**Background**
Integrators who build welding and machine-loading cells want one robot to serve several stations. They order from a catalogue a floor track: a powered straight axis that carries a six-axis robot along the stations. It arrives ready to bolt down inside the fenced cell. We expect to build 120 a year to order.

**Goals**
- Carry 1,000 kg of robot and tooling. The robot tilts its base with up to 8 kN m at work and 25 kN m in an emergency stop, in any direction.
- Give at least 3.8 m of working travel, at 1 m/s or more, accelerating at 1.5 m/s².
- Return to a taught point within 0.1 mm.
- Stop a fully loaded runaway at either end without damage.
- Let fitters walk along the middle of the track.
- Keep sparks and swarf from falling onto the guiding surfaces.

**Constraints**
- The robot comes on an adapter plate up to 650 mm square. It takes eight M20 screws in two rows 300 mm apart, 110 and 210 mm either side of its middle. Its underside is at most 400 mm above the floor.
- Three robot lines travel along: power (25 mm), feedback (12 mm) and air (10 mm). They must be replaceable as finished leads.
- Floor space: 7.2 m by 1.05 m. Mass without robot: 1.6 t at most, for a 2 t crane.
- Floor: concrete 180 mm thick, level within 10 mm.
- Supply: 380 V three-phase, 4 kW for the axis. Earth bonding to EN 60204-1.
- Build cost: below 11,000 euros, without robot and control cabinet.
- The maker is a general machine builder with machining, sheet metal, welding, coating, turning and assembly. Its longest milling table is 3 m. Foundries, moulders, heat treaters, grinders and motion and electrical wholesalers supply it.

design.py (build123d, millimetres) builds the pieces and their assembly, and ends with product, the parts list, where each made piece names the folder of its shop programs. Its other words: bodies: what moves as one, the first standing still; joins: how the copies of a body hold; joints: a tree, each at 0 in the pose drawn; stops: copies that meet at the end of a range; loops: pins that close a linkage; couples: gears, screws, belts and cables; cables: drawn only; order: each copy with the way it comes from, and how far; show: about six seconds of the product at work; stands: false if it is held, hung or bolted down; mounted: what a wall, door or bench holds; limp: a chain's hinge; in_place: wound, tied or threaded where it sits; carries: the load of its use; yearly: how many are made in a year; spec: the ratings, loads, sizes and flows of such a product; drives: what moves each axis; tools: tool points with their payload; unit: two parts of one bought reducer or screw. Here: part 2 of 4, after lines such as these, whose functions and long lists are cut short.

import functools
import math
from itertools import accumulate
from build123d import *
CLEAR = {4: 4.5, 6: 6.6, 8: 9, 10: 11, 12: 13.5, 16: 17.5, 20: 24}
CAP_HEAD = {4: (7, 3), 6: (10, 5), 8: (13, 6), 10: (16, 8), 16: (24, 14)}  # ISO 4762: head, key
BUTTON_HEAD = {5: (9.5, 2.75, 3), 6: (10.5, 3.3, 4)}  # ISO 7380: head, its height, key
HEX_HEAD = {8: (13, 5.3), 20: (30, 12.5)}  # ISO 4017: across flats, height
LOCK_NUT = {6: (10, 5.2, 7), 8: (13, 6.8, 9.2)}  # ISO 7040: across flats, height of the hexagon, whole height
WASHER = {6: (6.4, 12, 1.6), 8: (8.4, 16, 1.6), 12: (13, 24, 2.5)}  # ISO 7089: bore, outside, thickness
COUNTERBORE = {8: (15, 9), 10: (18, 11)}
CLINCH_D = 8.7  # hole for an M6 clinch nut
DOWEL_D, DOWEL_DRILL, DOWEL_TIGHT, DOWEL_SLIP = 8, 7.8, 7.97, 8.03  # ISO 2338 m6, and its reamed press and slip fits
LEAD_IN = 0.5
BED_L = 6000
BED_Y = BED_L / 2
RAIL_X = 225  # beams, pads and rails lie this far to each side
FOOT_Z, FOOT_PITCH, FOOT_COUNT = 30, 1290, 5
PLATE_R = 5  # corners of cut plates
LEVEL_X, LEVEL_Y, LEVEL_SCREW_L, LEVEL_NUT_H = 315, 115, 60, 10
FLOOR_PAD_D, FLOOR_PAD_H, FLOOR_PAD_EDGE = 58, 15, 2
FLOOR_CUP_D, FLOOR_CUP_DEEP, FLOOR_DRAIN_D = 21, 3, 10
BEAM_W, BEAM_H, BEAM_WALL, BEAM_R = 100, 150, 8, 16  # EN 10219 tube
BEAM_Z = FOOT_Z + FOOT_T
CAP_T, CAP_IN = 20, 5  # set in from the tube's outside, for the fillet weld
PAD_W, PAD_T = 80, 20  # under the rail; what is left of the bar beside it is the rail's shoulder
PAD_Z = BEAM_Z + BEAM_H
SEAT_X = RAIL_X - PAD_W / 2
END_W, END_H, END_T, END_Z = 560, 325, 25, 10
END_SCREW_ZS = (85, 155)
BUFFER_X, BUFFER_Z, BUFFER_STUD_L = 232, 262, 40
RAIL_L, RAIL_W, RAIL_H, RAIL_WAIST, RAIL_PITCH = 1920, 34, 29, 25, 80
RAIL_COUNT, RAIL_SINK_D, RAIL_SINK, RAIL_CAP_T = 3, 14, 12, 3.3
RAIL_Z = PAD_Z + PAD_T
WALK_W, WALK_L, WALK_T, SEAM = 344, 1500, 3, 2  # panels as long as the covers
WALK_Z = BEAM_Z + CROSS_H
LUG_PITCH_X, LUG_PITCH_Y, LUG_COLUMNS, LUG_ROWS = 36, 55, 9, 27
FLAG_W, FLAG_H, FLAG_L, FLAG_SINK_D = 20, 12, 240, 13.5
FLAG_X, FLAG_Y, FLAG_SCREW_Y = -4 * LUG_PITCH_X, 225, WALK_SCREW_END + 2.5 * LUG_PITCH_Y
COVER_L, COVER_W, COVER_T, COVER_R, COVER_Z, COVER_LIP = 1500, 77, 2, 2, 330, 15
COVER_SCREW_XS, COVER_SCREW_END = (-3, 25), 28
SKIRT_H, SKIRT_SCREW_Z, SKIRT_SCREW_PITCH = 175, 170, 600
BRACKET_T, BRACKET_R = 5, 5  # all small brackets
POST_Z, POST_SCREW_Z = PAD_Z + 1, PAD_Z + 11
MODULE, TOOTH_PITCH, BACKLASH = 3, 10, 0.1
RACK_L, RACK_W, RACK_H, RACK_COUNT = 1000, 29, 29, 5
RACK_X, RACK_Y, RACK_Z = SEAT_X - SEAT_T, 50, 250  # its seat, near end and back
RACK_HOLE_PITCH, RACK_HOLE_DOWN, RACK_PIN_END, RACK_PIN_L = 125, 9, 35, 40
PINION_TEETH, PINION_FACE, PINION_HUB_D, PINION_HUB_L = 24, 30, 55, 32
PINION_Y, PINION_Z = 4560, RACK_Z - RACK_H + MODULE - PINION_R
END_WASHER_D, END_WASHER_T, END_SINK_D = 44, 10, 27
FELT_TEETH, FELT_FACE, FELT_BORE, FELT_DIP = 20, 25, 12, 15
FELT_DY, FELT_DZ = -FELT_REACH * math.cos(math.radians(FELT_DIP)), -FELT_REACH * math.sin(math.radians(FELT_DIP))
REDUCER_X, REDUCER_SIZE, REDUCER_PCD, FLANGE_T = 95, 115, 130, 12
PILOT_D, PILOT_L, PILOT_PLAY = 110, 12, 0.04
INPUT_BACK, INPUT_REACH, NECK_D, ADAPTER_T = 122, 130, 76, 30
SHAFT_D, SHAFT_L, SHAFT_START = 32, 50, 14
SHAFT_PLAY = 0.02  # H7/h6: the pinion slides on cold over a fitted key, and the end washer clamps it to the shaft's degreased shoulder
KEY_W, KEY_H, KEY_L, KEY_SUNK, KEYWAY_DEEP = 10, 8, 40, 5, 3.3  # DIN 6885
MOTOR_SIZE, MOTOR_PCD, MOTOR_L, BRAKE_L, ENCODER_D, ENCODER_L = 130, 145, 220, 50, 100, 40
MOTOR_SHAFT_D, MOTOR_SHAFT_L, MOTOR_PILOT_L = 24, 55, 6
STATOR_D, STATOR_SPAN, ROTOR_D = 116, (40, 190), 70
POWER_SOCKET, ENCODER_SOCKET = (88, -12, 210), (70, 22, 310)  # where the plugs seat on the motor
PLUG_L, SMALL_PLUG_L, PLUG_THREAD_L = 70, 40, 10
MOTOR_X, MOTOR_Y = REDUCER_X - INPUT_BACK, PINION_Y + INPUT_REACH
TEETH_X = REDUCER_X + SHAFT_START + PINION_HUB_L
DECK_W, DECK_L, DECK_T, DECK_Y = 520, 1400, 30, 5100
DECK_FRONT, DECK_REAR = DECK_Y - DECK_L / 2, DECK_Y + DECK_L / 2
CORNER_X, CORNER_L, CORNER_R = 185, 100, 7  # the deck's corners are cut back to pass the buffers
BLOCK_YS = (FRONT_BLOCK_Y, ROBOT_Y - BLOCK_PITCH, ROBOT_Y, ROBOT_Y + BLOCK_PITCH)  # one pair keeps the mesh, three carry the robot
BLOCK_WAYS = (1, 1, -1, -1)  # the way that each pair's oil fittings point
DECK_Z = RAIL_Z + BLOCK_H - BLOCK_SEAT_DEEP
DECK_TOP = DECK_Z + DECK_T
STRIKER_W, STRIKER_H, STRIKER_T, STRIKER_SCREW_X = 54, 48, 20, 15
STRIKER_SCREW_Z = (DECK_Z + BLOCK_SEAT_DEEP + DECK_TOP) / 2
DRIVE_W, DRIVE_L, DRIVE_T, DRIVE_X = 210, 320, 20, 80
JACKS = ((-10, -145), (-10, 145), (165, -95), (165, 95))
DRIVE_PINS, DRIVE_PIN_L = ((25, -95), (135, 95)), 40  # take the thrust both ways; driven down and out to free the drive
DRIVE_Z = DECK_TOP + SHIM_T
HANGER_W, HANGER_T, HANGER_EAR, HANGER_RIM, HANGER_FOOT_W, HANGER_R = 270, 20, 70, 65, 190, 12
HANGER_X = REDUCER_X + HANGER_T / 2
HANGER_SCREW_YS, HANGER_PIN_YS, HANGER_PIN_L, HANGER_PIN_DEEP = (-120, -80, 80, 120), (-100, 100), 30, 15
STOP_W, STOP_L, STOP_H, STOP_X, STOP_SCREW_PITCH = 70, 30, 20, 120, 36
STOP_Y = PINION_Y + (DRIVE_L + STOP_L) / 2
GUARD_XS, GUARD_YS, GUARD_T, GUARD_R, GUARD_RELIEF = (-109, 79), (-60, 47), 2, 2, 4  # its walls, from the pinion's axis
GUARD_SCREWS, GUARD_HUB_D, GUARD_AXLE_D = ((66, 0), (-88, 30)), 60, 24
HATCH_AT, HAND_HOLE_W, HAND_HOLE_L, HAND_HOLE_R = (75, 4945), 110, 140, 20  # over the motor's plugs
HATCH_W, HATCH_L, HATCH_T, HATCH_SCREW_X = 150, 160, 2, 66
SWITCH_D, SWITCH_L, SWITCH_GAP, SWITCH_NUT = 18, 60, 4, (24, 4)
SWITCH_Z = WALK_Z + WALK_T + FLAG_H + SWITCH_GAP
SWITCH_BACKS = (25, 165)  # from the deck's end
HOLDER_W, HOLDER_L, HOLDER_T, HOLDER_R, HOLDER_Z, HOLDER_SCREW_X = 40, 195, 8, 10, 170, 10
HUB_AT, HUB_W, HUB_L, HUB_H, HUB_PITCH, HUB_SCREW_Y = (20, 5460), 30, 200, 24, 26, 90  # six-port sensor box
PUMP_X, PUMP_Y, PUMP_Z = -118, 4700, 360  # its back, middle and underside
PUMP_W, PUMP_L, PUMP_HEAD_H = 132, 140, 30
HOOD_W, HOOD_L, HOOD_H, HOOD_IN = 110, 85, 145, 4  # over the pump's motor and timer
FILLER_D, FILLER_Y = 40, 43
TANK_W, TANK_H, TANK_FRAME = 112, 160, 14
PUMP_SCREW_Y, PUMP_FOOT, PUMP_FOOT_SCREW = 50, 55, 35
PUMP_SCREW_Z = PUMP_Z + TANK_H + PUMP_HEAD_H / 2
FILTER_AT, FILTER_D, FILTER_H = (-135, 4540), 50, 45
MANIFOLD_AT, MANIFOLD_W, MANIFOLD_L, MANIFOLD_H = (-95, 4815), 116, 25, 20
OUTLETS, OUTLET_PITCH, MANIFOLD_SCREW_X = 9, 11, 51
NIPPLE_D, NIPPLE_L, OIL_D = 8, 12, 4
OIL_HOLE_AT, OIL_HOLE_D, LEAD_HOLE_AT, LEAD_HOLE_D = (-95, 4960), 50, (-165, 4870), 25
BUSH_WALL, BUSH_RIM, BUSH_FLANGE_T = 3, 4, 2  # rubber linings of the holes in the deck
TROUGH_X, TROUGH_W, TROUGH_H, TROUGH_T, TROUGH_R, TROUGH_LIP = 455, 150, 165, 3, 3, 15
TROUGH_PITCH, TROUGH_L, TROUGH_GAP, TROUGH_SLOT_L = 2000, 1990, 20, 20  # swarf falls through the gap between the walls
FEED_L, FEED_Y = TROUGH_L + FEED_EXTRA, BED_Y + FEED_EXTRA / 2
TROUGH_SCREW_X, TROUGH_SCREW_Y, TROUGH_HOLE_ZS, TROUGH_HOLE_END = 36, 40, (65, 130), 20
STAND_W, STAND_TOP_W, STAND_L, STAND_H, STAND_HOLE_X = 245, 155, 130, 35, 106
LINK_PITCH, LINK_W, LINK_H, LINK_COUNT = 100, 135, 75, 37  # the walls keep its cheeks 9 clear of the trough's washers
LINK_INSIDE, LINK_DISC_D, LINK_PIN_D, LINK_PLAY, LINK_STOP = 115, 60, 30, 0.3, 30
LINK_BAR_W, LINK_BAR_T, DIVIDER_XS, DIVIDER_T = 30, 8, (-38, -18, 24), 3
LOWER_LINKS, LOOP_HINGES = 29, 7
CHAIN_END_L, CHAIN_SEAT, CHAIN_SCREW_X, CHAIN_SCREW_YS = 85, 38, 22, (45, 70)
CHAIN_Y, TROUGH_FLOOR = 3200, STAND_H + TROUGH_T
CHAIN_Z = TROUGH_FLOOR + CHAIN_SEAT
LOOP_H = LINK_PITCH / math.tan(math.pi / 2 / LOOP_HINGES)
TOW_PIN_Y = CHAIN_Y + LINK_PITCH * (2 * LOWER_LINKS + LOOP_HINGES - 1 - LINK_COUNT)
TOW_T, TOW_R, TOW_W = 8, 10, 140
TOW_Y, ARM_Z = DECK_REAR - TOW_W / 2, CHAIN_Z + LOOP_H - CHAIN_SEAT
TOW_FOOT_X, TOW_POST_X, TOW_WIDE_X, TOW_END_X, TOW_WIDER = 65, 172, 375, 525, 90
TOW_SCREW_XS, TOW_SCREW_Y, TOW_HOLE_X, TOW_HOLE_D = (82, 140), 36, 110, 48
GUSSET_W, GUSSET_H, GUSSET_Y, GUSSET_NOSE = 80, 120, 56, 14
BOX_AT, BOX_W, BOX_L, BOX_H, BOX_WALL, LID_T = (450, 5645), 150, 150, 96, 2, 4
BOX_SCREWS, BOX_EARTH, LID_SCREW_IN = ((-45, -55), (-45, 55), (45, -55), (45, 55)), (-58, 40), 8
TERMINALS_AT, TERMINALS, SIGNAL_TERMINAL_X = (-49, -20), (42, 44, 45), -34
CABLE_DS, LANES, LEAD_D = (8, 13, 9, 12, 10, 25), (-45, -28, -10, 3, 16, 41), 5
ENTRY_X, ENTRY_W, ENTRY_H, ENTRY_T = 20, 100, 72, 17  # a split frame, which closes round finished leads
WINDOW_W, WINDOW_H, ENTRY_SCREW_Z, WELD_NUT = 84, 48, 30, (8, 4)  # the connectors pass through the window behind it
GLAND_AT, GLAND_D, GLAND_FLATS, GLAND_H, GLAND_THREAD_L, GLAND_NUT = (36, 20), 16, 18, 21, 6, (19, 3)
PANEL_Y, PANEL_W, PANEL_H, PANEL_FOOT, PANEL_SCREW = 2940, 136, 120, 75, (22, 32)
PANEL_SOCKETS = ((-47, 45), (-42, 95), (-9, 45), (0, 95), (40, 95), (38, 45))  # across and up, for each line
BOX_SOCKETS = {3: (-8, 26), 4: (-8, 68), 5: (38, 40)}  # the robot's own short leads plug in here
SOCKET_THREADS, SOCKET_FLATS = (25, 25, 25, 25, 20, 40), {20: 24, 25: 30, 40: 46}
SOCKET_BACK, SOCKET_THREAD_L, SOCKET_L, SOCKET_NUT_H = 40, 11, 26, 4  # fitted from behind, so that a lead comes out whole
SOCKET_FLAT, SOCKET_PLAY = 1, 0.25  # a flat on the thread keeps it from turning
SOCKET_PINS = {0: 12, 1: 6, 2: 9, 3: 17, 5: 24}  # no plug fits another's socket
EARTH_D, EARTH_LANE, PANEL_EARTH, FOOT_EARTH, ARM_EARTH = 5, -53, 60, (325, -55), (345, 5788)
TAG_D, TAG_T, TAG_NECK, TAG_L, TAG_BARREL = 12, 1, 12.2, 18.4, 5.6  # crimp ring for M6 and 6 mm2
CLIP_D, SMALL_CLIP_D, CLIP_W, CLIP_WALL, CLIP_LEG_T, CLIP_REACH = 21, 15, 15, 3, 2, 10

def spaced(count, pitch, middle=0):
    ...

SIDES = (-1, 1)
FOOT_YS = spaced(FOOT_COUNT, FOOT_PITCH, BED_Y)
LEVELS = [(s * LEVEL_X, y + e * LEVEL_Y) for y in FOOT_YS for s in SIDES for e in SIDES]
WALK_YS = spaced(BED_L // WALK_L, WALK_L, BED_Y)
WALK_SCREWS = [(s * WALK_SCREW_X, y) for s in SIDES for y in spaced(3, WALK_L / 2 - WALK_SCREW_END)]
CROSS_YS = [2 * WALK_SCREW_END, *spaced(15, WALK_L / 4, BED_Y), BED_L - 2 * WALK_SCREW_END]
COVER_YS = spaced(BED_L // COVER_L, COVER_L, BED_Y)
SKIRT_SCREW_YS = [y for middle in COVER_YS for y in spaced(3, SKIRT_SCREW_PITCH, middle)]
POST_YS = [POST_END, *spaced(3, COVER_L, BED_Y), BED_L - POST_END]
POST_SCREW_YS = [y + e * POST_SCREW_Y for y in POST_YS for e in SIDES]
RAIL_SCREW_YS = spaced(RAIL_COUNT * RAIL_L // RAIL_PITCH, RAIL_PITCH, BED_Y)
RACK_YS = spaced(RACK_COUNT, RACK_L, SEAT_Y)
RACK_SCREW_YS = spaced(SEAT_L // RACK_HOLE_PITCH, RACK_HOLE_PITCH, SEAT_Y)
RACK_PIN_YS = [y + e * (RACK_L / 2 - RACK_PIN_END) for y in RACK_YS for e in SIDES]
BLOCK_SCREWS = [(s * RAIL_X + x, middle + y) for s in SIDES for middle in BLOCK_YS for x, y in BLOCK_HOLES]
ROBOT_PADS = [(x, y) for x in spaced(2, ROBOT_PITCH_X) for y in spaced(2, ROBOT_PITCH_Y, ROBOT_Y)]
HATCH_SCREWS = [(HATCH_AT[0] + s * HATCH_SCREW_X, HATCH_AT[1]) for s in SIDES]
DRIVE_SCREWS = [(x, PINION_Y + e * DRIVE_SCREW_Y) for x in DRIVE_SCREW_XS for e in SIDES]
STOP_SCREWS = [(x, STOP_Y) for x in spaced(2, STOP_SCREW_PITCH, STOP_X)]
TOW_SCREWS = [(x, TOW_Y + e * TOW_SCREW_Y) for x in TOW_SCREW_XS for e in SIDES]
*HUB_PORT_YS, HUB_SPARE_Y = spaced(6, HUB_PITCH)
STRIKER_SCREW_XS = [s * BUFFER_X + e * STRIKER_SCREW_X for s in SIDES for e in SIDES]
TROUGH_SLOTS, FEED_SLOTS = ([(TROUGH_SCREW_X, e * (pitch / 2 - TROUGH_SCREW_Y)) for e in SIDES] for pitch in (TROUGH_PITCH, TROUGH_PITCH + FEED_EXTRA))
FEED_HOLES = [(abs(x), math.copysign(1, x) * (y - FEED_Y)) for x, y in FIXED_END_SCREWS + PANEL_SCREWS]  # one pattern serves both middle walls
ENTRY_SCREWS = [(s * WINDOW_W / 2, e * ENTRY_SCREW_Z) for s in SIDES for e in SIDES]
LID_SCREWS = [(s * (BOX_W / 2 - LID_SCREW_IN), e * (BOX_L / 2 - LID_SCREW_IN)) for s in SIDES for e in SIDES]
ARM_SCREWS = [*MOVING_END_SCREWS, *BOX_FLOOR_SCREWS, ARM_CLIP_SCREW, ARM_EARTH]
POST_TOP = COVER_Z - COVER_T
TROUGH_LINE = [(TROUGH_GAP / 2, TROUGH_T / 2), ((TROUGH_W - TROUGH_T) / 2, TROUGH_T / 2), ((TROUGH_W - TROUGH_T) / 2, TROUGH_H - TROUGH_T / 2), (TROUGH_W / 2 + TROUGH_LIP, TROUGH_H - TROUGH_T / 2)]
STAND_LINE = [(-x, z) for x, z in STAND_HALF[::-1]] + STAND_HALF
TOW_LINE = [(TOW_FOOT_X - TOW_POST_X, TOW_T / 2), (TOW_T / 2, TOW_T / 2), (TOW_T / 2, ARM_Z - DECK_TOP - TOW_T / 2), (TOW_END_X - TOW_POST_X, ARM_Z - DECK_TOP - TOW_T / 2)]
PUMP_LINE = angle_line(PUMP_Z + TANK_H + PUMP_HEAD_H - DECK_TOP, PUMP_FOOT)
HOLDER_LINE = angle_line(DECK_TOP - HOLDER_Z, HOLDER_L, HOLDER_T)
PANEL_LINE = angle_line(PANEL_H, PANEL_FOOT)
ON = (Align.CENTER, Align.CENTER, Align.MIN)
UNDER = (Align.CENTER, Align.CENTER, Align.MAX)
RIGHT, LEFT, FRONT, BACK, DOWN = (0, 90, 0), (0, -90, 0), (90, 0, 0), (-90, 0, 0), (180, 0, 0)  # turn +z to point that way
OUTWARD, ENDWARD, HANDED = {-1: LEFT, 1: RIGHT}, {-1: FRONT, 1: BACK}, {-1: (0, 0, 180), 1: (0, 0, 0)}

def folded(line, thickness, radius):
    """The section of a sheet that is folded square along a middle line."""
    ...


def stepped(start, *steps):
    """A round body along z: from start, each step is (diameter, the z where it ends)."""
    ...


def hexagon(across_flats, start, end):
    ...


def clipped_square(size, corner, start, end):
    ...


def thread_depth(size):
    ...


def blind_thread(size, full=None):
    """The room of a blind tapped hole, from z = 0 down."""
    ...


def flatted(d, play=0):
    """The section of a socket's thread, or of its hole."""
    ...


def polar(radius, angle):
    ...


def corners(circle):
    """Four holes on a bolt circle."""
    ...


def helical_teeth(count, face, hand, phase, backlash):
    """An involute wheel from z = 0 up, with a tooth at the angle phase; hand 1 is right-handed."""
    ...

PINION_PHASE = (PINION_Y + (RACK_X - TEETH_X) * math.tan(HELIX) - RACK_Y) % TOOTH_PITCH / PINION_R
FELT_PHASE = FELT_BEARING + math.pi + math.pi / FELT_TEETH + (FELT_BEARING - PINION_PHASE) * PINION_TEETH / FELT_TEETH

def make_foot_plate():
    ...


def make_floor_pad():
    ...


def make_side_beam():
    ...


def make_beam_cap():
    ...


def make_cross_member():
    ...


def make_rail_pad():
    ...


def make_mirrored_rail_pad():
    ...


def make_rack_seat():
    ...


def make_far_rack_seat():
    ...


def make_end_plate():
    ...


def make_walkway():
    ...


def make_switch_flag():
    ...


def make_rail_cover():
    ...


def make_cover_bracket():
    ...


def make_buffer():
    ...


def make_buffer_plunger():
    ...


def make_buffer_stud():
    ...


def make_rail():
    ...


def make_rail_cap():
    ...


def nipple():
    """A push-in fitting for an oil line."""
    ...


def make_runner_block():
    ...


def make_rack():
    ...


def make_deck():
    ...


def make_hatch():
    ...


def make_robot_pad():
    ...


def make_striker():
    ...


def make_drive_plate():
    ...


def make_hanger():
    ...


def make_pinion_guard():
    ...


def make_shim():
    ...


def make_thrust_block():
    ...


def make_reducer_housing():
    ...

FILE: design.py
def make_reducer_output():
    with BuildPart() as shaft:
        add(stepped(-66, (92, -46), (58, -40.1), (49.96, SHAFT_START), (SHAFT_D - SHAFT_PLAY, SHAFT_START + SHAFT_L)))  # planet carrier, journal and shaft
        chamfer(shaft.edges().sort_by(Axis.Z)[-1], 2 * LEAD_IN)
        add(stepped(-66, (26, -47)), mode=Mode.SUBTRACT)
        with Locations((0, 0, SHAFT_START + SHAFT_L)):
            add(blind_thread(12), mode=Mode.SUBTRACT)
        with Locations(KEY_SEAT):
            add(make_key(), mode=Mode.SUBTRACT)
    return shaft.part


CLAMP_SEAT = Location((18, -6, INPUT_REACH - 20), FRONT)
KEY_SEAT = Location((0, SHAFT_D / 2 - KEY_SUNK, SHAFT_START + SHAFT_L / 2), BACK)


def make_reducer_sun():
    with BuildPart() as sun:
        add(stepped(-103, (76, -94), (30, -84.1), (24.96, -48)))
        with Locations((0, 0, -103)):  # bevel wheel
            Cone(24, 38, 7, align=UNDER)
    return sun.part


def make_reducer_input():
    with BuildPart() as hub:
        with Locations((0, 0, 38)):  # bevel pinion
            Cone(11.5, 18.5, 14, align=UNDER)
        add(stepped(38, (29.96, 61.1), (48, INPUT_REACH - 10)))  # journal and clamping hub
        add(stepped(INPUT_REACH - MOTOR_SHAFT_L - 1, (MOTOR_SHAFT_D, INPUT_REACH)), mode=Mode.SUBTRACT)
        with Locations((MOTOR_SHAFT_D, 0, INPUT_REACH)):
            Box(2 * MOTOR_SHAFT_D, 2, 40, align=UNDER, mode=Mode.SUBTRACT)
        with Locations(CLAMP_SEAT):
            add(stepped(-30, (6, -6), (CLEAR[6], 0), (11, 20)), mode=Mode.SUBTRACT)
    return hub.part


def make_bearing(bore, outside, wide):
    with BuildPart() as bearing:
        Cylinder(outside / 2, wide, align=ON)
        Hole(bore / 2)
        chamfer(bearing.edges().filter_by(GeomType.CIRCLE), LEAD_IN)
    return bearing.part


def motor_socket(at):
    """An angled M23 receptacle that points to the motor's tail."""
    x, y, z = at
    with BuildPart() as socket:
        with Locations((x / 2, y, z - 20)):
            Box(x, 24, 26)
        with Locations(at):
            add(stepped(-36, (26, 0), (23, PLUG_THREAD_L)))
    return socket.part


MOTOR_FACET = 38  # the corners are cut back for the flange screws


def make_motor_housing():
    with BuildPart() as housing:
        add(stepped(-MOTOR_PILOT_L, (PILOT_D - PILOT_PLAY, 0)))
        chamfer(housing.edges().sort_by(Axis.Z)[0], 2 * LEAD_IN)
        add(clipped_square(MOTOR_SIZE, 8, 0, FLANGE_T))
        with Locations(*corners(MOTOR_PCD)):
            Hole(CLEAR[8] / 2)
        add(clipped_square(MOTOR_SIZE, MOTOR_FACET, FLANGE_T, MOTOR_L))
        add(motor_socket(POWER_SOCKET))
        add(stepped(-MOTOR_PILOT_L, (30.1, 4), (62, 20), (54, 24), (STATOR_D, 200), (44, 203), (52, 218), (44, MOTOR_L)), mode=Mode.SUBTRACT)  # seal, bearing seats and stator room
    return housing.part


def make_motor_stator():
    with BuildPart() as stator:
        add(stepped(STATOR_SPAN[0] - 10, (STATOR_D - 12, STATOR_SPAN[0]), (STATOR_D, STATOR_SPAN[1]), (STATOR_D - 12, STATOR_SPAN[1] + 8)))
        Hole(ROTOR_D / 2 + 0.5)
    return stator.part


def make_motor_rotor():
    with BuildPart() as rotor:
        add(stepped(-MOTOR_SHAFT_L, (MOTOR_SHAFT_D, -MOTOR_PILOT_L), (29.96, 20.1), (36, STATOR_SPAN[0]), (ROTOR_D, STATOR_SPAN[1]), (32, 202.9), (24.96, 228)))
        chamfer(rotor.edges().sort_by(Axis.Z)[0], 2 * LEAD_IN)
        add(stepped(228, (90, 234), (20, 280), (44, 282)))  # brake disc and code disc
    return rotor.part


def make_motor_brake():
    with BuildPart() as brake:
        add(clipped_square(MOTOR_SIZE - 4, MOTOR_FACET - 1, MOTOR_L, MOTOR_L + BRAKE_L))
        add(stepped(MOTOR_L, (30, 227.7), (94, 234.3), (26, MOTOR_L + BRAKE_L)), mode=Mode.SUBTRACT)
    return brake.part


def make_motor_encoder():
    start = MOTOR_L + BRAKE_L
    with BuildPart() as encoder:
        add(stepped(start, (ENCODER_D, start + ENCODER_L)))
        fillet(encoder.edges().sort_by(Axis.Z)[-1], PLATE_R)
        add(motor_socket(ENCODER_SOCKET))
        add(stepped(start, (21, 279), (48, 283)), mode=Mode.SUBTRACT)
    return encoder.part


def make_key():
    with BuildPart() as key:
        with BuildSketch():
            SlotOverall(KEY_L, KEY_W, rotation=90)
        extrude(amount=KEY_H)
    return key.part


def make_pinion():
    with BuildPart() as pinion:
        Cylinder(PINION_HUB_D / 2, PINION_HUB_L, align=ON)
        with Locations((0, 0, PINION_HUB_L)):
            add(helical_teeth(PINION_TEETH, PINION_FACE, -1, PINION_PHASE, BACKLASH))
        with Locations(Location((0, 0, 0), DOWN)):
            CounterSinkHole(SHAFT_D / 2, SHAFT_D / 2 + 2 * LEAD_IN, counter_sink_angle=90)
        add(stepped(SHAFT_L + 1, (END_WASHER_D + 1, PINION_HUB_L + PINION_FACE)), mode=Mode.SUBTRACT)
        Box(KEY_W, SHAFT_D / 2 + KEYWAY_DEEP, SHAFT_L + 1, align=(Align.CENTER, Align.MIN, Align.MIN), mode=Mode.SUBTRACT)
    return pinion.part


def make_end_washer():
    with BuildPart() as washer:
        Cylinder(END_WASHER_D / 2, END_WASHER_T, align=ON)
        chamfer(washer.edges().filter_by(GeomType.CIRCLE), LEAD_IN)
        with Locations((0, 0, END_WASHER_T)):
            CounterSinkHole(CLEAR[12] / 2, END_SINK_D / 2, counter_sink_angle=90)
    return washer.part


def make_felt_pinion():
    with BuildPart() as wheel:
        add(helical_teeth(FELT_TEETH, FELT_FACE, 1, FELT_PHASE, BACKLASH))
        Hole(FELT_BORE / 2)
    return wheel.part


FELT_OUT = TEETH_X - REDUCER_X - HANGER_T


def make_felt_axle():
    with BuildPart() as axle:
        add(stepped(-HANGER_T, (10, 0), (FELT_BORE - 0.1, FELT_OUT + FELT_FACE + 0.2), (18, FELT_OUT + FELT_FACE + 3)))
        add(hexagon(17, 0, FELT_OUT - 0.2))
        add(hexagon(5, FELT_OUT + FELT_FACE - 3, FELT_OUT + FELT_FACE + 3), mode=Mode.SUBTRACT)
        with Locations(Location((0, 0, -HANGER_T), DOWN)):
            add(nipple())
        add(stepped(-HANGER_T - NIPPLE_L, (2.5, FELT_OUT + FELT_FACE / 2)), mode=Mode.SUBTRACT)  # oil way
        with Locations(Location((0, 0, FELT_OUT + FELT_FACE / 2), RIGHT)):
            Hole(1)
    return axle.part


# Lubrication: the pump's pieces hang from its back, at x = 0


def make_pump_bracket():
    with BuildPart() as bracket:
        extrude(folded(PUMP_LINE, BRACKET_T, BRACKET_R), amount=PUMP_L / 2, both=True)
        with Locations(*[(PUMP_FOOT_SCREW, e * PUMP_SCREW_Y) for e in SIDES]):
            Hole(CLEAR[6] / 2)
        with Locations(*[Location((0, e * PUMP_SCREW_Y, PUMP_SCREW_Z - DECK_TOP), RIGHT) for e in SIDES]):
            Hole(CLEAR[6] / 2)
    return bracket.part


def make_pump_head():
    middle = TANK_H + PUMP_HEAD_H / 2
    with BuildPart() as head:
        with BuildSketch(Plane.XY.offset(TANK_H)):
            RectangleRounded(PUMP_W, PUMP_L, PLATE_R, align=(Align.MAX, Align.CENTER))
        extrude(amount=PUMP_HEAD_H)
        fillet(head.edges().group_by(Axis.Z)[-1], 3)
        with Locations((TANK_W / 2 - PUMP_W, -PUMP_L / 5, TANK_H)):  # suction pipe and gear pump
            add(stepped(2 * TANK_FRAME - TANK_H, (12, -50), (40, 0)))
        with Locations((TANK_W / 2 - PUMP_W, FILLER_Y, TANK_H + PUMP_HEAD_H)):  # filler cap
            Cylinder(FILLER_D / 2, 10, align=ON)
        with Locations(*[Location((0, e * PUMP_SCREW_Y, middle), RIGHT) for e in SIDES]):
            Hole(6 / 2, thread_depth(6))
        with Locations(Location((FILTER_AT[0] - PUMP_X, -PUMP_L / 2, middle), FRONT)):
            add(nipple())
        with Locations(Location((LEAD_HOLE_AT[0] - PUMP_X, PUMP_L / 2, middle), BACK)):
            Cylinder(12 / 2, PLUG_THREAD_L, align=ON)
    return head.part


def make_pump_hood():
    with BuildPart() as hood:
        with Locations((-HOOD_IN, HOOD_IN - PUMP_L / 2, TANK_H + PUMP_HEAD_H)):
            Box(HOOD_W, HOOD_L, HOOD_H, align=(Align.MAX, Align.MIN, Align.MIN))
        fillet(hood.edges().filter_by(Axis.Z) + hood.edges().group_by(Axis.Z)[-1], PLATE_R)
        offset(amount=-BOX_WALL, openings=hood.faces().sort_by(Axis.Z)[0])
    return hood.part


def make_pump_frame():
    with BuildPart() as frame:
        with Locations((TANK_W / 2 - PUMP_W, 0, TANK_H / 2)):
            Box(TANK_W, PUMP_L, TANK_H)
            Box(TANK_W - 2 * TANK_FRAME, PUMP_L, TANK_H - 2 * TANK_FRAME, mode=Mode.SUBTRACT)
            Box(TANK_W, PUMP_L - 2 * TANK_FRAME, TANK_H - 2 * TANK_FRAME, mode=Mode.SUBTRACT)
        with Locations((TANK_W / 2 - PUMP_W, 0, 3)):
            Box(TANK_W - 6, PUMP_L - 6, TANK_H, align=ON, mode=Mode.SUBTRACT)
    return frame.part


def make_pump_tank():
    with BuildPart() as tank:
        with Locations((TANK_W / 2 - PUMP_W, 0, TANK_H)):
            Box(TANK_W - 6, PUMP_L - 6, TANK_H - 3, align=UNDER)
            Box(TANK_W - 12, PUMP_L - 12, TANK_H - 6, align=UNDER, mode=Mode.SUBTRACT)
    return tank.part


def make_oil_filter():
    with BuildPart() as bowl:
        add(stepped(-12, (10, 0), (FILTER_D, FILTER_H)))
        fillet(bowl.edges().sort_by(Axis.Z)[-1], FILTER_D / 5)
        with Locations((0, 0, FILTER_H), Location((0, FILTER_D / 2 - 1, MANIFOLD_H / 2), BACK)):
            add(nipple())
    return bowl.part


def make_oil_distributor():
    with BuildPart() as manifold:
        Box(MANIFOLD_W, MANIFOLD_L, MANIFOLD_H, align=ON)
        with GridLocations(2 * MANIFOLD_SCREW_X, 0, 2, 1):
            Hole(CLEAR[6] / 2)
        with Locations(Location((FILTER_AT[0] - MANIFOLD_AT[0], -MANIFOLD_L / 2, MANIFOLD_H / 2), FRONT), *[Location((x, MANIFOLD_L / 2, MANIFOLD_H / 2), BACK) for x in spaced(OUTLETS, OUTLET_PITCH)]):
            add(nipple())
    return manifold.part


# Trough, chain and tow bracket


def z_wall(length, slots):
    with BuildPart() as wall:
        extrude(folded(TROUGH_LINE, TROUGH_T, TROUGH_R), amount=length / 2, both=True)
        with BuildSketch():  # the walls are set to the chain's width
            with Locations(*slots):
                SlotOverall(TROUGH_SLOT_L, CLEAR[8])
        extrude(amount=TROUGH_T, mode=Mode.SUBTRACT)
        with Locations(*[Location((0, e * (length / 2 - TROUGH_HOLE_END), z), RIGHT) for e in SIDES for z in TROUGH_HOLE_ZS]):
            Hole(CLEAR[8] / 2)
    return wall.part


def make_trough_wall():
    return z_wall(TROUGH_L, TROUGH_SLOTS)


def make_feed_wall():
    with BuildPart() as wall:
        add(z_wall(FEED_L, FEED_SLOTS))
        with Locations(*FEED_HOLES):
            Hole(CLINCH_D / 2)
    return wall.part


def make_trough_stand():
    with BuildPart() as stand:
        extrude(folded(STAND_LINE, BRACKET_T, BRACKET_R), amount=STAND_L / 2, both=True)
        with GridLocations(2 * TROUGH_SCREW_X, 2 * TROUGH_SCREW_Y, 2, 2):
            Hole(CLEAR[8] / 2)
        with GridLocations(2 * STAND_HOLE_X, 0, 2, 1):
            Hole(CLEAR[10] / 2)
    return stand.part


def cheeks(start, end, eye, pin):
    """The two side plates of a chain link along y. Their shoulders meet when the chain is straight, and again at its tightest bend."""
    h, lean = LINK_H / 2, LINK_H / 2 * math.tan(math.radians(LINK_STOP / 2))
    inner, outer = LINK_INSIDE / 2, LINK_W / 2
    middle = (inner + outer) / 2
    near = [(start + LINK_PLAY + lean, h), (start + LINK_PLAY, 0), (start + LINK_PLAY, -h)] if eye else [(start, h), (start, -h)]
    far = [(end - LINK_PLAY, -h), (end - LINK_PLAY, 0), (end - LINK_PLAY - lean, h)] if pin else [(end, -h), (end, h)]
    with BuildPart() as plates:
        with BuildSketch(Plane.YZ.offset(inner)):
            Polygon(*near, *far, align=None)
        extrude(amount=outer - inner)
        if eye:
            with Locations(Location((0, start, 0), RIGHT)):
                add(stepped(middle, (LINK_DISC_D, outer)))
                add(stepped(inner, (LINK_DISC_D + 2 * LINK_PLAY, middle), (LINK_PIN_D, outer)), mode=Mode.SUBTRACT)
        if pin:
            with Locations(Location((0, end, 0), RIGHT)):
                add(stepped(middle - LINK_PLAY, (LINK_DISC_D + 2 * LINK_PLAY, outer)), mode=Mode.SUBTRACT)
                add(stepped(inner, (LINK_DISC_D, middle - LINK_PLAY), (LINK_PIN_D - LINK_PLAY / 2, outer - 1)))
        mirror(about=Plane.YZ)
    return plates.part


def make_chain_link():
    with BuildPart() as link:
        add(cheeks(0, LINK_PITCH, eye=True, pin=True))
        with Locations((0, LINK_PITCH / 2, (LINK_H - LINK_BAR_T) / 2), (0, LINK_PITCH / 2, (3 * LINK_BAR_T - LINK_H) / 2)):  # the outer bar clears the trough's bolts
            Box(LINK_INSIDE, LINK_BAR_W, LINK_BAR_T)
        with Locations(*[(x, LINK_PITCH / 2, LINK_BAR_T / 2) for x in DIVIDER_XS]):  # keep power and feedback apart
            Box(DIVIDER_T, LINK_BAR_W / 2, LINK_H - 2 * LINK_BAR_T)
    return link.part


def chain_end(way):
    """An end bracket that reaches from its pivot along way * y; its sole lies at way * z."""
    with BuildPart() as bracket:
        add(cheeks(*sorted((0, way * CHAIN_END_L)), eye=way > 0, pin=way < 0))
        sole = CHAIN_END_L - LINK_DISC_D / 2 - 3
        with Locations((0, way * (CHAIN_END_L - sole / 2), way * (CHAIN_SEAT - LINK_BAR_T / 2))):
            Box(LINK_W, sole, LINK_BAR_T)
        with Locations(*[(s * CHAIN_SCREW_X, way * y) for s in SIDES for y in CHAIN_SCREW_YS]):
            Hole(CLEAR[6] / 2)
    return bracket.part


def make_chain_fixed_end():
    return chain_end(-1)


def make_chain_moving_end():
    return chain_end(1)


@functools.cache
def chain_bends(travel):
    """The angle of each link to the one before, with the carriage moved by travel: the loop rolls half as far."""
    step = 180 / LOOP_HINGES
    first, count = LOWER_LINKS + travel / (2 * LINK_PITCH), LOOP_HINGES
    for _ in range(40):
        bends = [step * max(0, min(1, k + 1 - first, first + count - k)) for k in range(LINK_COUNT)]
        y, z = chain_pins(bends)[-1]
        first -= (y - TOW_PIN_Y - travel) / (2 * LINK_PITCH)
        count += (z - CHAIN_Z - LOOP_H) / (LINK_PITCH * math.radians(step) * (LINK_COUNT + 1 - int(first + count)))
    return bends


def chain_pins(bends):
    runs = [polar(LINK_PITCH, math.radians(heading)) for heading in accumulate(bends)]
    return list(accumulate(runs, lambda a, b: (a[0] + b[0], a[1] + b[1]), initial=(CHAIN_Y, CHAIN_Z)))


def make_tow_bracket():
    with BuildPart() as bracket:
        extrude(folded(TOW_LINE, TOW_T, TOW_R), amount=TOW_W / 2, both=True)
        with Locations((TOW_WIDE_X - TOW_POST_X, 0, ARM_Z - DECK_TOP)):  # the shelf for the junction box and the chain's end
            Box(TOW_END_X - TOW_WIDE_X, TOW_W + 2 * TOW_WIDER, TOW_T, align=(Align.MIN, Align.CENTER, Align.MAX))
        for d, points in ((CLEAR[8], TOW_SCREWS), (6, ARM_SCREWS), (TOW_HOLE_D, [(TOW_HOLE_X, TOW_Y)])):
            with Locations(*[(x - TOW_POST_X, y - TOW_Y) for x, y in points]):
                Hole(d / 2)
    return bracket.part


def make_gusset():
    with BuildPart() as gusset:
        with BuildSketch():
            Polygon((-GUSSET_NOSE, 0), (0, GUSSET_NOSE), (0, GUSSET_H), (-TOW_T, GUSSET_H), (-GUSSET_W, TOW_T), (-GUSSET_W, 0), align=None)
        extrude(amount=TOW_T)
    return gusset.part


# Electrics


def make_junction_box():
    with BuildPart() as box:
        with BuildSketch():
            RectangleRounded(BOX_W, BOX_L, PLATE_R)
        extrude(amount=BOX_H)
        with BuildSketch(Plane.XY.offset(BOX_WALL)):
            Rectangle(BOX_W - 2 * BOX_WALL, BOX_L - 2 * BOX_WALL)
        extrude(amount=BOX_H, mode=Mode.SUBTRACT)
        with Locations(*[(x, y, BOX_H) for x, y in LID_SCREWS]):
            Box(2 * (LID_SCREW_IN - BOX_WALL), 2 * (LID_SCREW_IN - BOX_WALL), 10, align=UNDER)
            Hole(4 / 2, 10)
        with Locations(*BOX_SCREWS, BOX_EARTH):
            Hole(CLEAR[6] / 2)
        with Locations(GLAND_SEAT):
            Hole(GLAND_D / 2 + 0.15, BOX_WALL)
        with Locations(ENTRY_SEAT):
            Box(WINDOW_W, WINDOW_H, BOX_WALL, align=UNDER, mode=Mode.SUBTRACT)
            with Locations(*ENTRY_SCREWS):
                Cylinder(WELD_NUT[0] / 2, BOX_WALL + WELD_NUT[1], align=UNDER)
                Hole(4 / 2, BOX_WALL + WELD_NUT[1])
        for line, seat in OUTLET_SEATS.items():
            extrude(seat * flatted(SOCKET_THREADS[line], SOCKET_PLAY), amount=BOX_WALL, mode=Mode.SUBTRACT)
    return box.part


GLAND_SEAT = Location((-BOX_W / 2, *GLAND_AT), LEFT)
ENTRY_SEAT = Location((ENTRY_X, BOX_L / 2, CHAIN_SEAT), BACK)
OUTLET_SEATS = {line: Location((x, BOX_WALL - BOX_L / 2, z), FRONT) for line, (x, z) in BOX_SOCKETS.items()}


def make_entry_frame():
    with BuildPart() as frame:
        with BuildSketch():
            RectangleRounded(ENTRY_W, ENTRY_H, PLATE_R)
        extrude(amount=ENTRY_T)
        with Locations(*ENTRY_SCREWS):
            Hole(CLEAR[4] / 2)
        for d, lane in zip(CABLE_DS[2:], LANES[2:]):
            with Locations((TROUGH_X + lane - BOX_AT[0] - ENTRY_X, 0)):
                Hole(d / 2 + 0.1)
    return frame.part


def make_box_lid():
    with BuildPart() as lid:
        with BuildSketch():
            RectangleRounded(BOX_W, BOX_L, PLATE_R)
        extrude(amount=LID_T)
        fillet(lid.edges().group_by(Axis.Z)[-1], LID_T / 2)
        with Locations(*LID_SCREWS):
            Hole(CLEAR[4] / 2)
    return lid.part


def make_terminals():
    with BuildPart() as row:
        Box(*TERMINALS, align=ON)
        with Locations((0, 0, TERMINALS[2])):
            with GridLocations(4.2, 22, 9, 2):
                Hole(1.5, 8)
    return row.part


def make_gland():
    with BuildPart() as gland:
        add(stepped(-GLAND_THREAD_L, (GLAND_D, GLAND_H)))
        fillet(gland.edges().sort_by(Axis.Z)[-1], 2)
        add(hexagon(GLAND_FLATS, 0, 5))
        add(hexagon(GLAND_FLATS, 8, GLAND_H - 4))
        Hole(CABLE_DS[2] / 2 + 0.1)
    return gland.part


def make_socket_bracket():
    with BuildPart() as bracket:
        extrude(folded(PANEL_LINE, BRACKET_T, BRACKET_R), amount=PANEL_W / 2, both=True)
        with Locations((PANEL_EARTH, 0), *[(PANEL_SCREW[1], s * PANEL_SCREW[0]) for s in SIDES]):
            Hole(CLEAR[6] / 2)
        for size, (across, up) in zip(SOCKET_THREADS, PANEL_SOCKETS):
            extrude(Plane.YZ * Pos(-across, up) * flatted(size, SOCKET_PLAY), amount=BRACKET_T, mode=Mode.SUBTRACT)
    return bracket.part


SWITCH_HOLE_D = SWITCH_D + 0.5

def bulkhead(line):
    """The shell of a line's socket: its tail and flange lie behind the panel, under z = 0."""
    size = SOCKET_THREADS[line]
    with BuildPart() as shell:
        add(stepped(-SOCKET_BACK, (CABLE_DS[line] + 8, 0), (size - 2 * SOCKET_FLAT - 0.1, SOCKET_L)))
        extrude(flatted(size), amount=SOCKET_THREAD_L)
        add(hexagon(SOCKET_FLATS[size], -SOCKET_NUT_H, 0))
        add(stepped(-SOCKET_BACK, (CABLE_DS[line] + 0.2, 15 - SOCKET_BACK)), mode=Mode.SUBTRACT)
    return shell.part


def make_panel_socket(line, live=False):
    """It has pins toward the cabinet, and sleeves where it is live."""
    bore, floor, pin_d = SOCKET_THREADS[line] - 6, SOCKET_L - 12, 2 if line in (1, 5) else 1
    contacts = Mode.SUBTRACT if live else Mode.ADD
    with BuildPart() as socket:
        add(bulkhead(line))
        add(stepped(floor + 9 * live, (bore, SOCKET_L)), mode=Mode.SUBTRACT)
        with Locations((0, 0, floor)):
            with PolarLocations(bore / 2 - 4, SOCKET_PINS[line]):
                Cylinder(pin_d / 2, 9, align=ON, mode=contacts)
            with Locations((bore / 2 - 0.5, 0)):  # key
                Box(2, 2, SOCKET_L - floor, align=ON, mode=contacts)
    return socket.part


def make_air_union():
    with BuildPart() as union:
        add(bulkhead(4))
        with Locations((0, 0, SOCKET_L)):
            CounterBoreHole(CABLE_DS[4] / 2 - 1.5, CABLE_DS[4] / 2 + 0.1, 15)
    return union.part


def make_plug(size, length, cable):
    """A round plug whose coupling nut screws onto a socket of that size."""
    with BuildPart() as plug:
        add(stepped(0, (size + 4, 0.35 * length), (size + 1, 0.75 * length), (cable + 5, length)))
        add(stepped(0, (size, PLUG_THREAD_L + 1)), mode=Mode.SUBTRACT)
        add(stepped(0.8 * length, (cable + 0.2, length)), mode=Mode.SUBTRACT)
    return plug.part


def make_switch_bracket():
    with BuildPart() as bracket:
        extrude(folded(HOLDER_LINE, HOLDER_T, HOLDER_R), amount=HOLDER_W / 2, both=True)
        with Locations(*[(HOLDER_T + back, 0) for back in SWITCH_BACKS]):
            Hole(SWITCH_HOLE_D / 2)
        with Locations(*[Location((0, s * HOLDER_SCREW_X, DECK_Z + DECK_T / 2 - HOLDER_Z), RIGHT) for s in SIDES]):
            Hole(CLEAR[6] / 2)
    return bracket.part


def make_proximity_switch():
    with BuildPart() as switch:
        add(stepped(0, (SWITCH_D, SWITCH_L), (12, SWITCH_L + PLUG_THREAD_L)))
        chamfer(switch.edges().sort_by(Axis.Z)[0], LEAD_IN)
    return switch.part


def make_sensor_box():
    with BuildPart() as box:
        with BuildSketch():
            RectangleRounded(HUB_W, HUB_L, PLATE_R)
        extrude(amount=-HUB_H)
        with GridLocations(0, 2 * HUB_SCREW_Y, 1, 2):
            Hole(CLEAR[6] / 2)
        with Locations(*[Location((-HUB_W / 2, y, -HUB_H / 2), LEFT) for y in HUB_PORT_YS]):
            Cylinder(12 / 2, PLUG_THREAD_L, align=ON)
        with Locations(Location((-HUB_W / 2, HUB_SPARE_Y, -HUB_H / 2), LEFT)):  # the spare port's cap
            Cylinder(15 / 2, PLUG_THREAD_L + 2, align=ON)
    return box.part


def make_p_clip(d):
    with BuildPart() as clip:
        with BuildSketch(Plane.XZ):
            Rectangle(d / 2 + CLIP_REACH + CLIP_W / 2, CLIP_LEG_T, align=Align.MIN)
            with Locations((0, d / 2 + CLIP_WALL)):
                Circle(d / 2 + CLIP_WALL)
                Circle(d / 2, mode=Mode.SUBTRACT)
        extrude(amount=CLIP_W / 2, both=True)
        with Locations((d / 2 + CLIP_REACH, 0)):
            Hole(CLEAR[6] / 2)
    return clip.part


def make_bush(hole, length):
    with BuildPart() as bush:
        add(stepped(-length, (hole, 0), (hole + 2 * BUSH_RIM, BUSH_FLANGE_T)))
        Hole(hole / 2 - BUSH_WALL)
    return bush.part


def make_earth_tag():
    with BuildPart() as tag:
        with BuildSketch():
            Circle(TAG_D / 2)
            Rectangle(TAG_NECK + TAG_T, TAG_BARREL - TAG_T, align=(Align.MIN, Align.CENTER))
            Circle(WASHER[6][0] / 2, mode=Mode.SUBTRACT)
        extrude(amount=TAG_T)
        with BuildSketch(Plane.YZ.offset(TAG_NECK)):  # the barrel, crimped
            with Locations((0, TAG_BARREL / 2)):
                RectangleRounded(TAG_BARREL, TAG_BARREL, 2 * TAG_T)
                Circle(TAG_BARREL / 2 - TAG_T, mode=Mode.SUBTRACT)
        extrude(amount=TAG_L - TAG_NECK)
    return tag.part


# Standard parts


def make_cap_screw(size, length):
    head, key = CAP_HEAD[size]
    with BuildPart() as screw:
        add(stepped(-length, (size, 0), (head, size)))
        chamfer([screw.edges().sort_by(Axis.Z)[k] for k in (0, -1)], size / 12)
        add(hexagon(key, size / 2, size), mode=Mode.SUBTRACT)
    return screw.part


def make_button_screw(length, size=6):
    head, high, key = BUTTON_HEAD[size]
    with BuildPart() as screw:
        add(stepped(-length, (size, 0), (head, high)))
        fillet(screw.edges().sort_by(Axis.Z)[-1], 0.8 * high)
        chamfer(screw.edges().sort_by(Axis.Z)[0], LEAD_IN)
        add(hexagon(key, high / 3, high), mode=Mode.SUBTRACT)
    return screw.part


def make_countersunk_screw(size, length):
    head = 2.24 * size
    with BuildPart() as screw:
        Cylinder(size / 2, length, align=UNDER)
        chamfer(screw.edges().sort_by(Axis.Z)[0], size / 12)
        Cone(size / 2, head / 2, (head - size) / 2, align=UNDER)
        add(hexagon(size * 2 / 3, -size / 3, 0), mode=Mode.SUBTRACT)
    return screw.part


def make_set_screw(size, length):
    with BuildPart() as screw:
        Cylinder(size / 2, length, align=UNDER)
        chamfer(screw.edges().sort_by(Axis.Z)[0], size / 12)
        add(hexagon(size / 2, -size / 2, 0), mode=Mode.SUBTRACT)
    return screw.part


def bevelled_hexagon(across_flats, high):
    with BuildPart() as body:
        Cylinder(0.6 * across_flats, high, align=ON)
        chamfer(body.edges().filter_by(GeomType.CIRCLE), min(0.09 * across_flats, 0.4 * high))
        add(hexagon(across_flats, 0, high), mode=Mode.INTERSECT)
    return body.part


def make_hex_bolt(size, length):
    with BuildPart() as bolt:
        Cylinder(size / 2, length, align=UNDER)
        chamfer(bolt.edges().sort_by(Axis.Z)[0], LEAD_IN)
        add(bevelled_hexagon(*HEX_HEAD[size]))
    return bolt.part


def make_nut(size, across_flats, high):
    with BuildPart() as nut:
        add(bevelled_hexagon(across_flats, high))
        Hole(size / 2)
    return nut.part


def make_lock_nut(size):
    across_flats, high, whole = LOCK_NUT[size]
    with BuildPart() as nut:
        Cylinder(0.47 * across_flats, whole, align=ON)
        chamfer(nut.edges().sort_by(Axis.Z)[-1], size / 10)
        add(bevelled_hexagon(across_flats, high))
        Hole(size / 2)
    return nut.part


def make_washer(size):
    bore, outside, thick = WASHER[size]
    with BuildPart() as washer:
        Cylinder(outside / 2, thick, align=ON)
        Hole(bore / 2)
    return washer.part


def make_clinch_nut():
    with BuildPart() as nut:
        add(stepped(-0.9, (CLINCH_D, 0), (11, 4)))
        Hole(6 / 2)
    return nut.part


def make_dowel(length):
    with BuildPart() as dowel:
        Cylinder(DOWEL_D / 2, length, align=ON)
        chamfer(dowel.edges().filter_by(GeomType.CIRCLE), DOWEL_D / 10)
    return dowel.part


# Where the units stand
ENDS = ((-1, 0), (1, BED_L))
DECK_ENDS = ((-1, DECK_FRONT), (1, DECK_REAR))
DECK_MIDDLE = DECK_Z + DECK_T / 2
REDUCER = Location((REDUCER_X, PINION_Y, PINION_Z), RIGHT)
INPUT = Location((MOTOR_X, PINION_Y, PINION_Z), BACK)
MOTOR = Location((MOTOR_X, MOTOR_Y, PINION_Z), BACK)
FELT = Location((REDUCER_X + HANGER_T, PINION_Y + FELT_DY, PINION_Z + FELT_DZ), RIGHT)
GUARD = Location((REDUCER_X + HANGER_T, PINION_Y, PINION_Z), (90, 90, 0))
PUMP = Location((PUMP_X, PUMP_Y, PUMP_Z))
BOX = Location((*BOX_AT, ARM_Z))
SWITCHES = [(FLAG_X, y - e * back) for e, y in DECK_ENDS for back in SWITCH_BACKS]
HUB_PORTS = [Location((HUB_AT[0] - HUB_W / 2, HUB_AT[1] + y, DECK_Z - HUB_H / 2), LEFT) for y in HUB_PORT_YS]
SWITCH_PORTS = [Location((x, y, SWITCH_Z + SWITCH_L)) for x, y in SWITCHES]
PUMP_PORT = Location((LEAD_HOLE_AT[0], PUMP_Y + PUMP_L / 2, PUMP_SCREW_Z), BACK)
SOCKETS = [Location((TROUGH_X + x, PANEL_Y + BRACKET_T, TROUGH_FLOOR + z), FRONT) for x, z in PANEL_SOCKETS]
ROBOT_OUTLETS = {line: BOX * seat for line, seat in OUTLET_SEATS.items()}
SOCKET_NUTS = [
    *[(size, place * Location((0, 0, BRACKET_T), (0, 0, 30))) for size, place in zip(SOCKET_THREADS, SOCKETS)],
    *[(SOCKET_THREADS[line], place * Location((0, 0, BOX_WALL), (0, 0, 30))) for line, place in ROBOT_OUTLETS.items()],
]
EARTH_STUD = (TROUGH_X, PANEL_Y + PANEL_EARTH)
EARTH_TAGS = [  # on the bed, on the carriage, over and under the socket bracket, for the power socket's earth pin, and in the junction box
    Location((FOOT_EARTH[0], BED_Y + FOOT_EARTH[1], BEAM_Z)), Location((*ARM_EARTH, ARM_Z)),
    Location((*EARTH_STUD, TROUGH_FLOOR + BRACKET_T), (0, 0, 90)), Location((*EARTH_STUD, TROUGH_FLOOR), (180, 0, -90)),
    Location((*EARTH_STUD, TROUGH_FLOOR + BRACKET_T + TAG_T), (0, 0, 180)), BOX * Location((*BOX_EARTH, BOX_WALL), (0, 0, -90)),
]
FLAG_NUTS = [(FLAG_X, y - e * FLAG_SCREW_Y + dy) for e, y in ENDS for dy in spaced(2, LUG_PITCH_Y)]
LINKS = [Location((TROUGH_X, y, z), (heading, 0, 0)) for (y, z), heading in zip(chain_pins(chain_bends(0)), accumulate(chain_bends(0)))]

if __name__ == "__main__":
    foot_plate, floor_pad, side_beam, beam_cap = make_foot_plate(), make_floor_pad(), make_side_beam(), make_beam_cap()
    cross_member, rail_pad, end_plate, walkway = make_cross_member(), make_rail_pad(), make_end_plate(), make_walkway()
    mirrored_rail_pad, rail_cap, buffer_plunger, air_union = make_mirrored_rail_pad(), make_rail_cap(), make_buffer_plunger(), make_air_union()
    switch_flag, rail_cover, cover_bracket, flag_screw = make_switch_flag(), make_rail_cover(), make_cover_bracket(), make_countersunk_screw(6, 20)
    buffer, buffer_stud, rail, runner_block, rack = make_buffer(), make_buffer_stud(), make_rail(), make_runner_block(), make_rack()
    robot_pad, striker, shim, gusset = make_robot_pad(), make_striker(), make_shim(), make_gusset()
    trough_wall, feed_wall, trough_stand, chain_link = make_trough_wall(), make_feed_wall(), make_trough_stand(), make_chain_link()
    switch_bracket, proximity_switch, earth_tag, trough_nut = make_switch_bracket(), make_proximity_switch(), make_earth_tag(), make_lock_nut(8)
    sensor_plug, p_clip, small_p_clip = make_plug(12, SMALL_PLUG_L, LEAD_D), make_p_clip(CLIP_D), make_p_clip(SMALL_CLIP_D)
    output_bearing, clinch_nut, jack_screw = make_bearing(50, 80, 20), make_clinch_nut(), make_set_screw(10, 20)
    cap_screw, button_screw, hex_bolt, nut, washer, dowel = map(functools.cache, (make_cap_screw, make_button_screw, make_hex_bolt, make_nut, make_washer, make_dowel))

    assembly = Compound(children=[
        *[Location((s * RAIL_X, BED_Y, BEAM_Z), HANDED[s]) * side_beam for s in SIDES],  # Side beam
        *[Location((0, y, FOOT_Z)) * foot_plate for y in FOOT_YS],  # Foot plate
        *[Location((0, y, BEAM_Z)) * cross_member for y in CROSS_YS],  # Cross member
        *[Location((s * RAIL_X, y, BEAM_Z), FRONT) * beam_cap for y in (CAP_T, BED_L) for s in SIDES],  # Beam cap
        *[Location((s * RAIL_X, BED_Y, PAD_Z), HANDED[s]) * rail_pad for s in SIDES],  # Rail pad
        *[Location((s * RAIL_X, BED_Y, PAD_Z), HANDED[s]) * mirrored_rail_pad for s in SIDES],  # Mirrored rail pad
        Location((SEAT_X, BED_Y, PAD_Z)) * make_rack_seat(),  # Rack seat-1
        Location((SEAT_X, BED_Y, PAD_Z)) * make_far_rack_seat(),  # Far rack seat-1
        *[Location((x, y, 0)) * floor_pad for x, y in LEVELS],  # Floor pad
        *[Location((x, y, FLOOR_PAD_H - FLOOR_CUP_DEEP + LEVEL_SCREW_L)) * hex_bolt(20, LEVEL_SCREW_L) for x, y in LEVELS],  # Levelling screw
        *[Location((x, y, BEAM_Z)) * nut(20, HEX_HEAD[20][0], LEVEL_NUT_H) for x, y in LEVELS],  # Levelling nut
        *[Location((s * RAIL_X, y, RAIL_Z)) * rail for y in spaced(RAIL_COUNT, RAIL_L, BED_Y) for s in SIDES],  # Rail
        *[Location((s * RAIL_X, y, RAIL_Z + RAIL_H - RAIL_SINK)) * cap_screw(8, 30) for s in SIDES for y in RAIL_SCREW_YS],  # Rail screw
        *[Location((s * RAIL_X, y, RAIL_Z + RAIL_H)) * rail_cap for y in RAIL_SCREW_YS for s in SIDES],  # Rail cap
        *[Location((s * RAIL_X, y, RAIL_Z), HANDED[e]) * runner_block for e, y in zip(BLOCK_WAYS, BLOCK_YS) for s in SIDES],  # Runner block
        *[Location((RACK_X, y, RACK_Z)) * rack for y in RACK_YS],  # Rack
        *[Location((RACK_X - RACK_W + COUNTERBORE[8][1], y, RACK_Z - RACK_HOLE_DOWN), LEFT) * cap_screw(8, 30) for y in RACK_SCREW_YS],  # Rack screw
        *[Location((RACK_X - RACK_W, y, RACK_Z - RACK_HOLE_DOWN), RIGHT) * dowel(RACK_PIN_L) for y in RACK_PIN_YS],  # Rack pin
        *[Location((0, y, WALK_Z)) * walkway for y in WALK_YS],  # Walkway
        *[Location((x, middle + y, WALK_Z + WALK_T)) * button_screw(10) for middle in WALK_YS for x, y in WALK_SCREWS],  # Walkway screw
        *[Location((FLAG_X, y - e * FLAG_Y, WALK_Z + WALK_T), HANDED[-e]) * switch_flag for e, y in ENDS],  # Switch flag
        *[Location((x, y, WALK_Z + WALK_T + FLAG_H)) * flag_screw for x, y in FLAG_NUTS],  # Flag screw
        *[Location((x, y, WALK_Z), DOWN) * clinch_nut for x, y in FLAG_NUTS],  # Flag nut
        *[Location((0, y, END_Z), FRONT) * end_plate for y in (0, BED_L + END_T)],  # End plate
        *[Location((s * RAIL_X, y + e * END_T, z), ENDWARD[e]) * cap_screw(16, 45) for e, y in ENDS for s in SIDES for z in END_SCREW_ZS],  # End screw
        *[Location((s * BUFFER_X, y, BUFFER_Z), ENDWARD[-e]) * buffer for e, y in ENDS for s in SIDES],  # Buffer
        *[Location((s * BUFFER_X, y, BUFFER_Z), ENDWARD[-e]) * buffer_stud for e, y in ENDS for s in SIDES],  # Buffer stud
        *[Location((s * BUFFER_X, y, BUFFER_Z), ENDWARD[-e]) * buffer_plunger for e, y in ENDS for s in SIDES],  # Buffer plunger
        *[Location((s * BUFFER_X, y + e * END_T, BUFFER_Z), ENDWARD[e]) * washer(12) for e, y in ENDS for s in SIDES],  # Buffer washer
        *[Location((s * BUFFER_X, y + e * (END_T + WASHER[12][2]), BUFFER_Z), ENDWARD[e]) * nut(12, 18, 10.8) for e, y in ENDS for s in SIDES],  # Buffer nut
        *[Location((s * RAIL_X, y, POST_TOP), HANDED[s]) * cover_bracket for s in SIDES for y in POST_YS],  # Cover bracket
        *[Location((s * (RAIL_X + PAD_W / 2 + BRACKET_T), y, POST_SCREW_Z), OUTWARD[s]) * button_screw(16) for s in SIDES for y in POST_SCREW_YS],  # Bracket screw
        *[Location((s * RAIL_X, y, COVER_Z), HANDED[s]) * rail_cover for s in SIDES for y in COVER_YS],  # Rail cover
        *[Location((s * (RAIL_X + x), y + e * (COVER_L / 2 - COVER_SCREW_END), COVER_Z)) * button_screw(8, 5) for s in SIDES for y in COVER_YS for e in SIDES for x in COVER_SCREW_XS],  # Cover screw
        *[Location((s * (RAIL_X + BEAM_W / 2 + COVER_T), y, SKIRT_SCREW_Z), OUTWARD[s]) * button_screw(10) for s in SIDES for y in SKIRT_SCREW_YS],  # Skirt screw
        Location((0, DECK_Y, DECK_Z)) * make_deck(),  # Deck-1
        *[Location((x, y, DECK_TOP), HANDED[1 if x > 0 else -1]) * robot_pad for x, y in ROBOT_PADS],  # Robot pad
        Location((*HATCH_AT, DECK_TOP)) * make_hatch(),  # Hatch-1
        *[Location((x, y, DECK_TOP + HATCH_T)) * button_screw(10) for x, y in HATCH_SCREWS],  # Hatch screw
        Location((*OIL_HOLE_AT, DECK_TOP)) * make_bush(OIL_HOLE_D, DECK_T),  # Oil line bush-1
        Location((*LEAD_HOLE_AT, DECK_TOP)) * make_bush(LEAD_HOLE_D, DECK_T),  # Lead bush-1
        Location((TOW_HOLE_X, TOW_Y, DECK_TOP + TOW_T)) * make_bush(TOW_HOLE_D, DECK_T + TOW_T),  # Cable bush-1
        *[Location((x, y, DECK_TOP - COUNTERBORE[8][1])) * cap_screw(8, 25) for x, y in BLOCK_SCREWS],  # Block screw
        *[Location((s * BUFFER_X, y - e * CORNER_L, STRIKER_SCREW_Z), HANDED[-e]) * Rot(*FRONT) * striker for e, y in DECK_ENDS for s in SIDES],  # Striker
        *[Location((x, y + e * (STRIKER_T - COUNTERBORE[8][1] - CORNER_L), STRIKER_SCREW_Z), ENDWARD[e]) * cap_screw(8, 25) for e, y in DECK_ENDS for x in STRIKER_SCREW_XS],  # Striker screw
        Location((STOP_X, STOP_Y, DECK_TOP)) * make_thrust_block(),  # Thrust block-1
        *[Location((x, y, DECK_TOP + STOP_H)) * cap_screw(8, 35) for x, y in STOP_SCREWS],  # Thrust screw
        *[Location((x, y, DECK_TOP), HANDED[1 if y > PINION_Y else -1]) * shim for x, y in DRIVE_SCREWS],  # Shim
        Location((DRIVE_X, PINION_Y, DRIVE_Z)) * make_drive_plate(),  # Drive plate-1
        *[Location((x, y, DRIVE_Z + DRIVE_T - COUNTERBORE[10][1])) * cap_screw(10, 30) for x, y in DRIVE_SCREWS],  # Drive screw
        *[Location((x, PINION_Y + y, DECK_TOP + 20)) * jack_screw for x, y in JACKS],  # Jack screw
        *[Location((x, PINION_Y + y, DECK_TOP - DRIVE_PIN_L / 2)) * dowel(DRIVE_PIN_L) for x, y in DRIVE_PINS],  # Drive pin
        Location((REDUCER_X + HANGER_T, PINION_Y, PINION_Z), (90, -90, 0)) * make_hanger(),  # Hanger-1
        *[Location((HANGER_X, PINION_Y + y, DRIVE_Z + DRIVE_T - COUNTERBORE[10][1])) * cap_screw(10, 25) for y in HANGER_SCREW_YS],  # Hanger screw
        *[Location((HANGER_X, PINION_Y + y, DRIVE_Z - HANGER_PIN_DEEP)) * dowel(HANGER_PIN_L) for y in HANGER_PIN_YS],  # Hanger pin
        GUARD * make_pinion_guard(),  # Pinion guard-1
        *[GUARD * Pos(x, y, GUARD_T) * button_screw(10) for x, y in GUARD_SCREWS],  # Guard screw
        REDUCER * make_reducer_housing(),  # Reducer housing-1
        REDUCER * make_reducer_output(),  # Reducer output-1
        REDUCER * make_reducer_sun(),  # Reducer sun-1
        INPUT * make_reducer_input(),  # Reducer input-1
        INPUT * CLAMP_SEAT * cap_screw(6, 16),  # Clamping screw-1
        *[REDUCER * Pos(0, 0, z) * output_bearing for z in (-40, -14)],  # Output bearing
        REDUCER * Pos(0, 0, -84) * make_bearing(25, 47, 12),  # Sun bearing-1
        INPUT * Pos(0, 0, 48) * make_bearing(30, 55, 13),  # Input bearing-1
